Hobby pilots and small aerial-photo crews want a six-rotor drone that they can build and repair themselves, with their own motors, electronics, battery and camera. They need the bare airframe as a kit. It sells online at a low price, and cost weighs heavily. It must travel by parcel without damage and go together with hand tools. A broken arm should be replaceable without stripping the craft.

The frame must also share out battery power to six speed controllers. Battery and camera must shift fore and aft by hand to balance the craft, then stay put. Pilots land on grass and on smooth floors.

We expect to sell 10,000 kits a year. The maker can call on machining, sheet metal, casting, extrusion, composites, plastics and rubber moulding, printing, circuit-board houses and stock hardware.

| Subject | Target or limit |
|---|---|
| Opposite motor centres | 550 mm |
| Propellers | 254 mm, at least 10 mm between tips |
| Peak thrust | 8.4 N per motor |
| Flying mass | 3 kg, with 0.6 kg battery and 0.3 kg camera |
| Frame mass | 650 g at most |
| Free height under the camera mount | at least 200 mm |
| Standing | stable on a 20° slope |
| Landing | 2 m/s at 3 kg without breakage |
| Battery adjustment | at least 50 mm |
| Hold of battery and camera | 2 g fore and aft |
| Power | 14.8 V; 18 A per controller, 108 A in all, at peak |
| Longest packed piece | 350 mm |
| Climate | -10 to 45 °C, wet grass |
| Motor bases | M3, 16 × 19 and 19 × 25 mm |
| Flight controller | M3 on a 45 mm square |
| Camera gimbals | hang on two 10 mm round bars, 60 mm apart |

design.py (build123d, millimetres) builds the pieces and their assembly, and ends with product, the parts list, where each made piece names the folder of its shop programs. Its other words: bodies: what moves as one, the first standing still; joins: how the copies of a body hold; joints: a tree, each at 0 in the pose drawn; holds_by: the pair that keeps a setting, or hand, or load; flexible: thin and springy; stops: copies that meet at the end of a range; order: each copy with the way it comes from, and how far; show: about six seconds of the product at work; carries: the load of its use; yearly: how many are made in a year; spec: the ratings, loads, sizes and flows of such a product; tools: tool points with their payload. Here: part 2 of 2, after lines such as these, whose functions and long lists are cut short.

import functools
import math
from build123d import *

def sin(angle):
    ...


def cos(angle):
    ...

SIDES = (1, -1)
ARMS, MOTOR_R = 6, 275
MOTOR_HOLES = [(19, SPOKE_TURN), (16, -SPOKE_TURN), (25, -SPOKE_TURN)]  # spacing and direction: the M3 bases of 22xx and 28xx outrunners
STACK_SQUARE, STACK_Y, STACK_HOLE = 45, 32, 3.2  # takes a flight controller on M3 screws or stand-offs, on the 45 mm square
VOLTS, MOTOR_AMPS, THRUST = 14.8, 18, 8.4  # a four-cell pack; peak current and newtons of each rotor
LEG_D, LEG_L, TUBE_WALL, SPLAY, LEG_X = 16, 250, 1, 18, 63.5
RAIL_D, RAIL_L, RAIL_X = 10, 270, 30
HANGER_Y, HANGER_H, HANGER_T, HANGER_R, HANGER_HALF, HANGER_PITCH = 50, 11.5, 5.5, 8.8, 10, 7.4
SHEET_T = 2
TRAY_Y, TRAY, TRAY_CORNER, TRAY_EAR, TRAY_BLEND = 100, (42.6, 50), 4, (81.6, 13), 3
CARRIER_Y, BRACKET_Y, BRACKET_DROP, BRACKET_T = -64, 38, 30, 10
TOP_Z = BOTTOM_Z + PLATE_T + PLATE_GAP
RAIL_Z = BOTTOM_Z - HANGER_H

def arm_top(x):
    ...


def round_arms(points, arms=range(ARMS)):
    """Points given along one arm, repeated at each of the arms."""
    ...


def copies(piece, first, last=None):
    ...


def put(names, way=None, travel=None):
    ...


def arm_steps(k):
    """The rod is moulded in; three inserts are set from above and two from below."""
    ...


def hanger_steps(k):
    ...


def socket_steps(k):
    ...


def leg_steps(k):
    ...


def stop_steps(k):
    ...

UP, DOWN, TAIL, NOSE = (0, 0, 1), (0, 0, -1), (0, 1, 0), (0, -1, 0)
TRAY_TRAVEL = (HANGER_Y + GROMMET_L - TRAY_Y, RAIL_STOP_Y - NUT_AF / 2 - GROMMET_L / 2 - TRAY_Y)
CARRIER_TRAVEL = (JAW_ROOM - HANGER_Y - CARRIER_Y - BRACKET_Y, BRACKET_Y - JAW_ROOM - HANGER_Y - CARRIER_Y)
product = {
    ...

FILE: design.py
    "stops": [
        {"joint": "tray slide", "at": TRAY_TRAVEL[0], "between": ["Grommet-5", "Grommet-1"]},
        {"joint": "tray slide", "at": TRAY_TRAVEL[1], "between": ["Grommet-5", "Clamp nut-11"]},
        {"joint": "battery slide", "at": CARRIER_TRAVEL[0], "between": ["Battery bracket-1", "Grommet-2"]},
        {"joint": "battery slide", "at": CARRIER_TRAVEL[1], "between": ["Battery bracket-2", "Grommet-2"]},
    ],
    "order": [
        *[arm_steps(k) for k in range(ARMS)],
        *[hanger_steps(k) for k in range(1, 7)],
        *[socket_steps(k) for k in range(2)],
        *[leg_steps(k) for k in range(2)],
        {"group": "tray", "steps": [put(["Tray-1"]), put(["@hanger 5"], UP, 15), put(["@hanger 6"], UP, 15), put(copies("Tapping screw", 9, 12), DOWN, 15)]},
        {"group": "carrier", "steps": [put(["Battery plate-1"]), put(copies("Battery bracket", 1, 2), UP, 15), put(copies("Countersunk screw", 1, 4), DOWN, 15)]},
        {"group": "lower deck", "steps": [
            put(["Bottom plate-1"]),
            *[step for k in range(1, 5) for step in (put([f"@hanger {k}"], DOWN, 20), put(copies("Tapping screw", 2 * k - 1, 2 * k), UP, 15))],
            *[step for k in (1, 2) for step in (put([f"@socket {k}"], DOWN, 20), put(copies("Plate screw, thread lock", 4 * k + 27, 4 * k + 30), UP, 15))]]},
        # Each arm is set by its step and notch on the top plate's lobe and tab, and screwed before it is let go
        put(["Top plate-1"]),
        *[step for k in range(1, ARMS + 1) for step in (put([f"@arm {k}"], DOWN, 30), put(copies("Plate screw, thread lock", 3 * k - 2, 3 * k), UP, 15))],
        put(["@lower deck"], DOWN, 30),
        put(copies("Plate screw, thread lock", 19, 30), DOWN, 15),
        *[step for k, s in enumerate(SIDES) for step in (put([f"@leg {k + 1}"], (s * sin(SPLAY), 0, -cos(SPLAY)), 40), put([f"Clamp screw-{k + 1}"], (0, -s, 0), 20))],
        # The carrier is clipped sideways onto the first rail, which holds it while the second goes through
        put(["Rail-1"], TAIL, RAIL_L + 10),
        {"put": ["@carrier"], "path": [[-RAIL_D, 0, 0], [0, 0, -50]]},
        put(["Rail-2"], TAIL, RAIL_L + 10),
        # The front ends are closed before the tray slides on, the rear ends after it
        *[step for k in (2, 4) for step in stop_steps(k)],
        put(["@tray"], TAIL, 60),
        *[step for k in (1, 3) for step in stop_steps(k)],
    ],
    "show": [
        {"move": {"battery slide": CARRIER_TRAVEL[1]}, "seconds": 1.2},
        {"move": {"tray slide": TRAY_TRAVEL[0]}, "seconds": 1.2},
        {"move": {"battery slide": CARRIER_TRAVEL[0], "tray slide": TRAY_TRAVEL[1]}, "seconds": 2},
        {"move": {"battery slide": 0, "tray slide": 0}, "seconds": 1.4},
    ],
    # The kit has no motors, cables or battery. Its one rail, 14.8 V and 108 A at peak, runs in the bottom plate's two planes
    # from the battery's pads J1 to the pads J2 to J7 of the six speed controllers, 18 A each.
    "tools": [{"on": "Battery plate-1", "at": [0, CARRIER_Y, RAIL_Z - BRACKET_DROP - SHEET_T], "payload_kg": 0.6},
              {"on": "Tray-1", "at": [0, TRAY_Y, RAIL_Z - HANGER_H - SHEET_T], "payload_kg": 0.3}],
    # Battery, camera, electronics and drives bring it to its flying mass of 3 kg; the shares are estimates
    "carries": [{"on": ["Battery plate-1"], "newtons": 6}, {"on": ["Tray-1"], "newtons": 3}, {"on": ["Top plate-1"], "newtons": 9},
                {"on": copies("Arm", 1, ARMS), "newtons": 6}],
    "spec": {
        "grams": 570, "size": [592, 518, 301], "volts": VOLTS, "use": "drone, outdoor", "celsius": [-10, 45],
        "mates": [*[["Arm-1", f"holes {spacing}"] for spacing, _ in MOTOR_HOLES],
                  *[[plate, f"holes {STACK_SQUARE}"] for plate in ("Top plate-1", "Bottom plate-1")]],
        "loads": [{"on": f"Arm-{k}", "newtons": THRUST, "way": UP, "at": [x, y, TOP_Z + arm_top(MOTOR_R)]}
                  for k, (x, y) in enumerate(round_arms([(MOTOR_R, 0)]), 1)],
    },
}
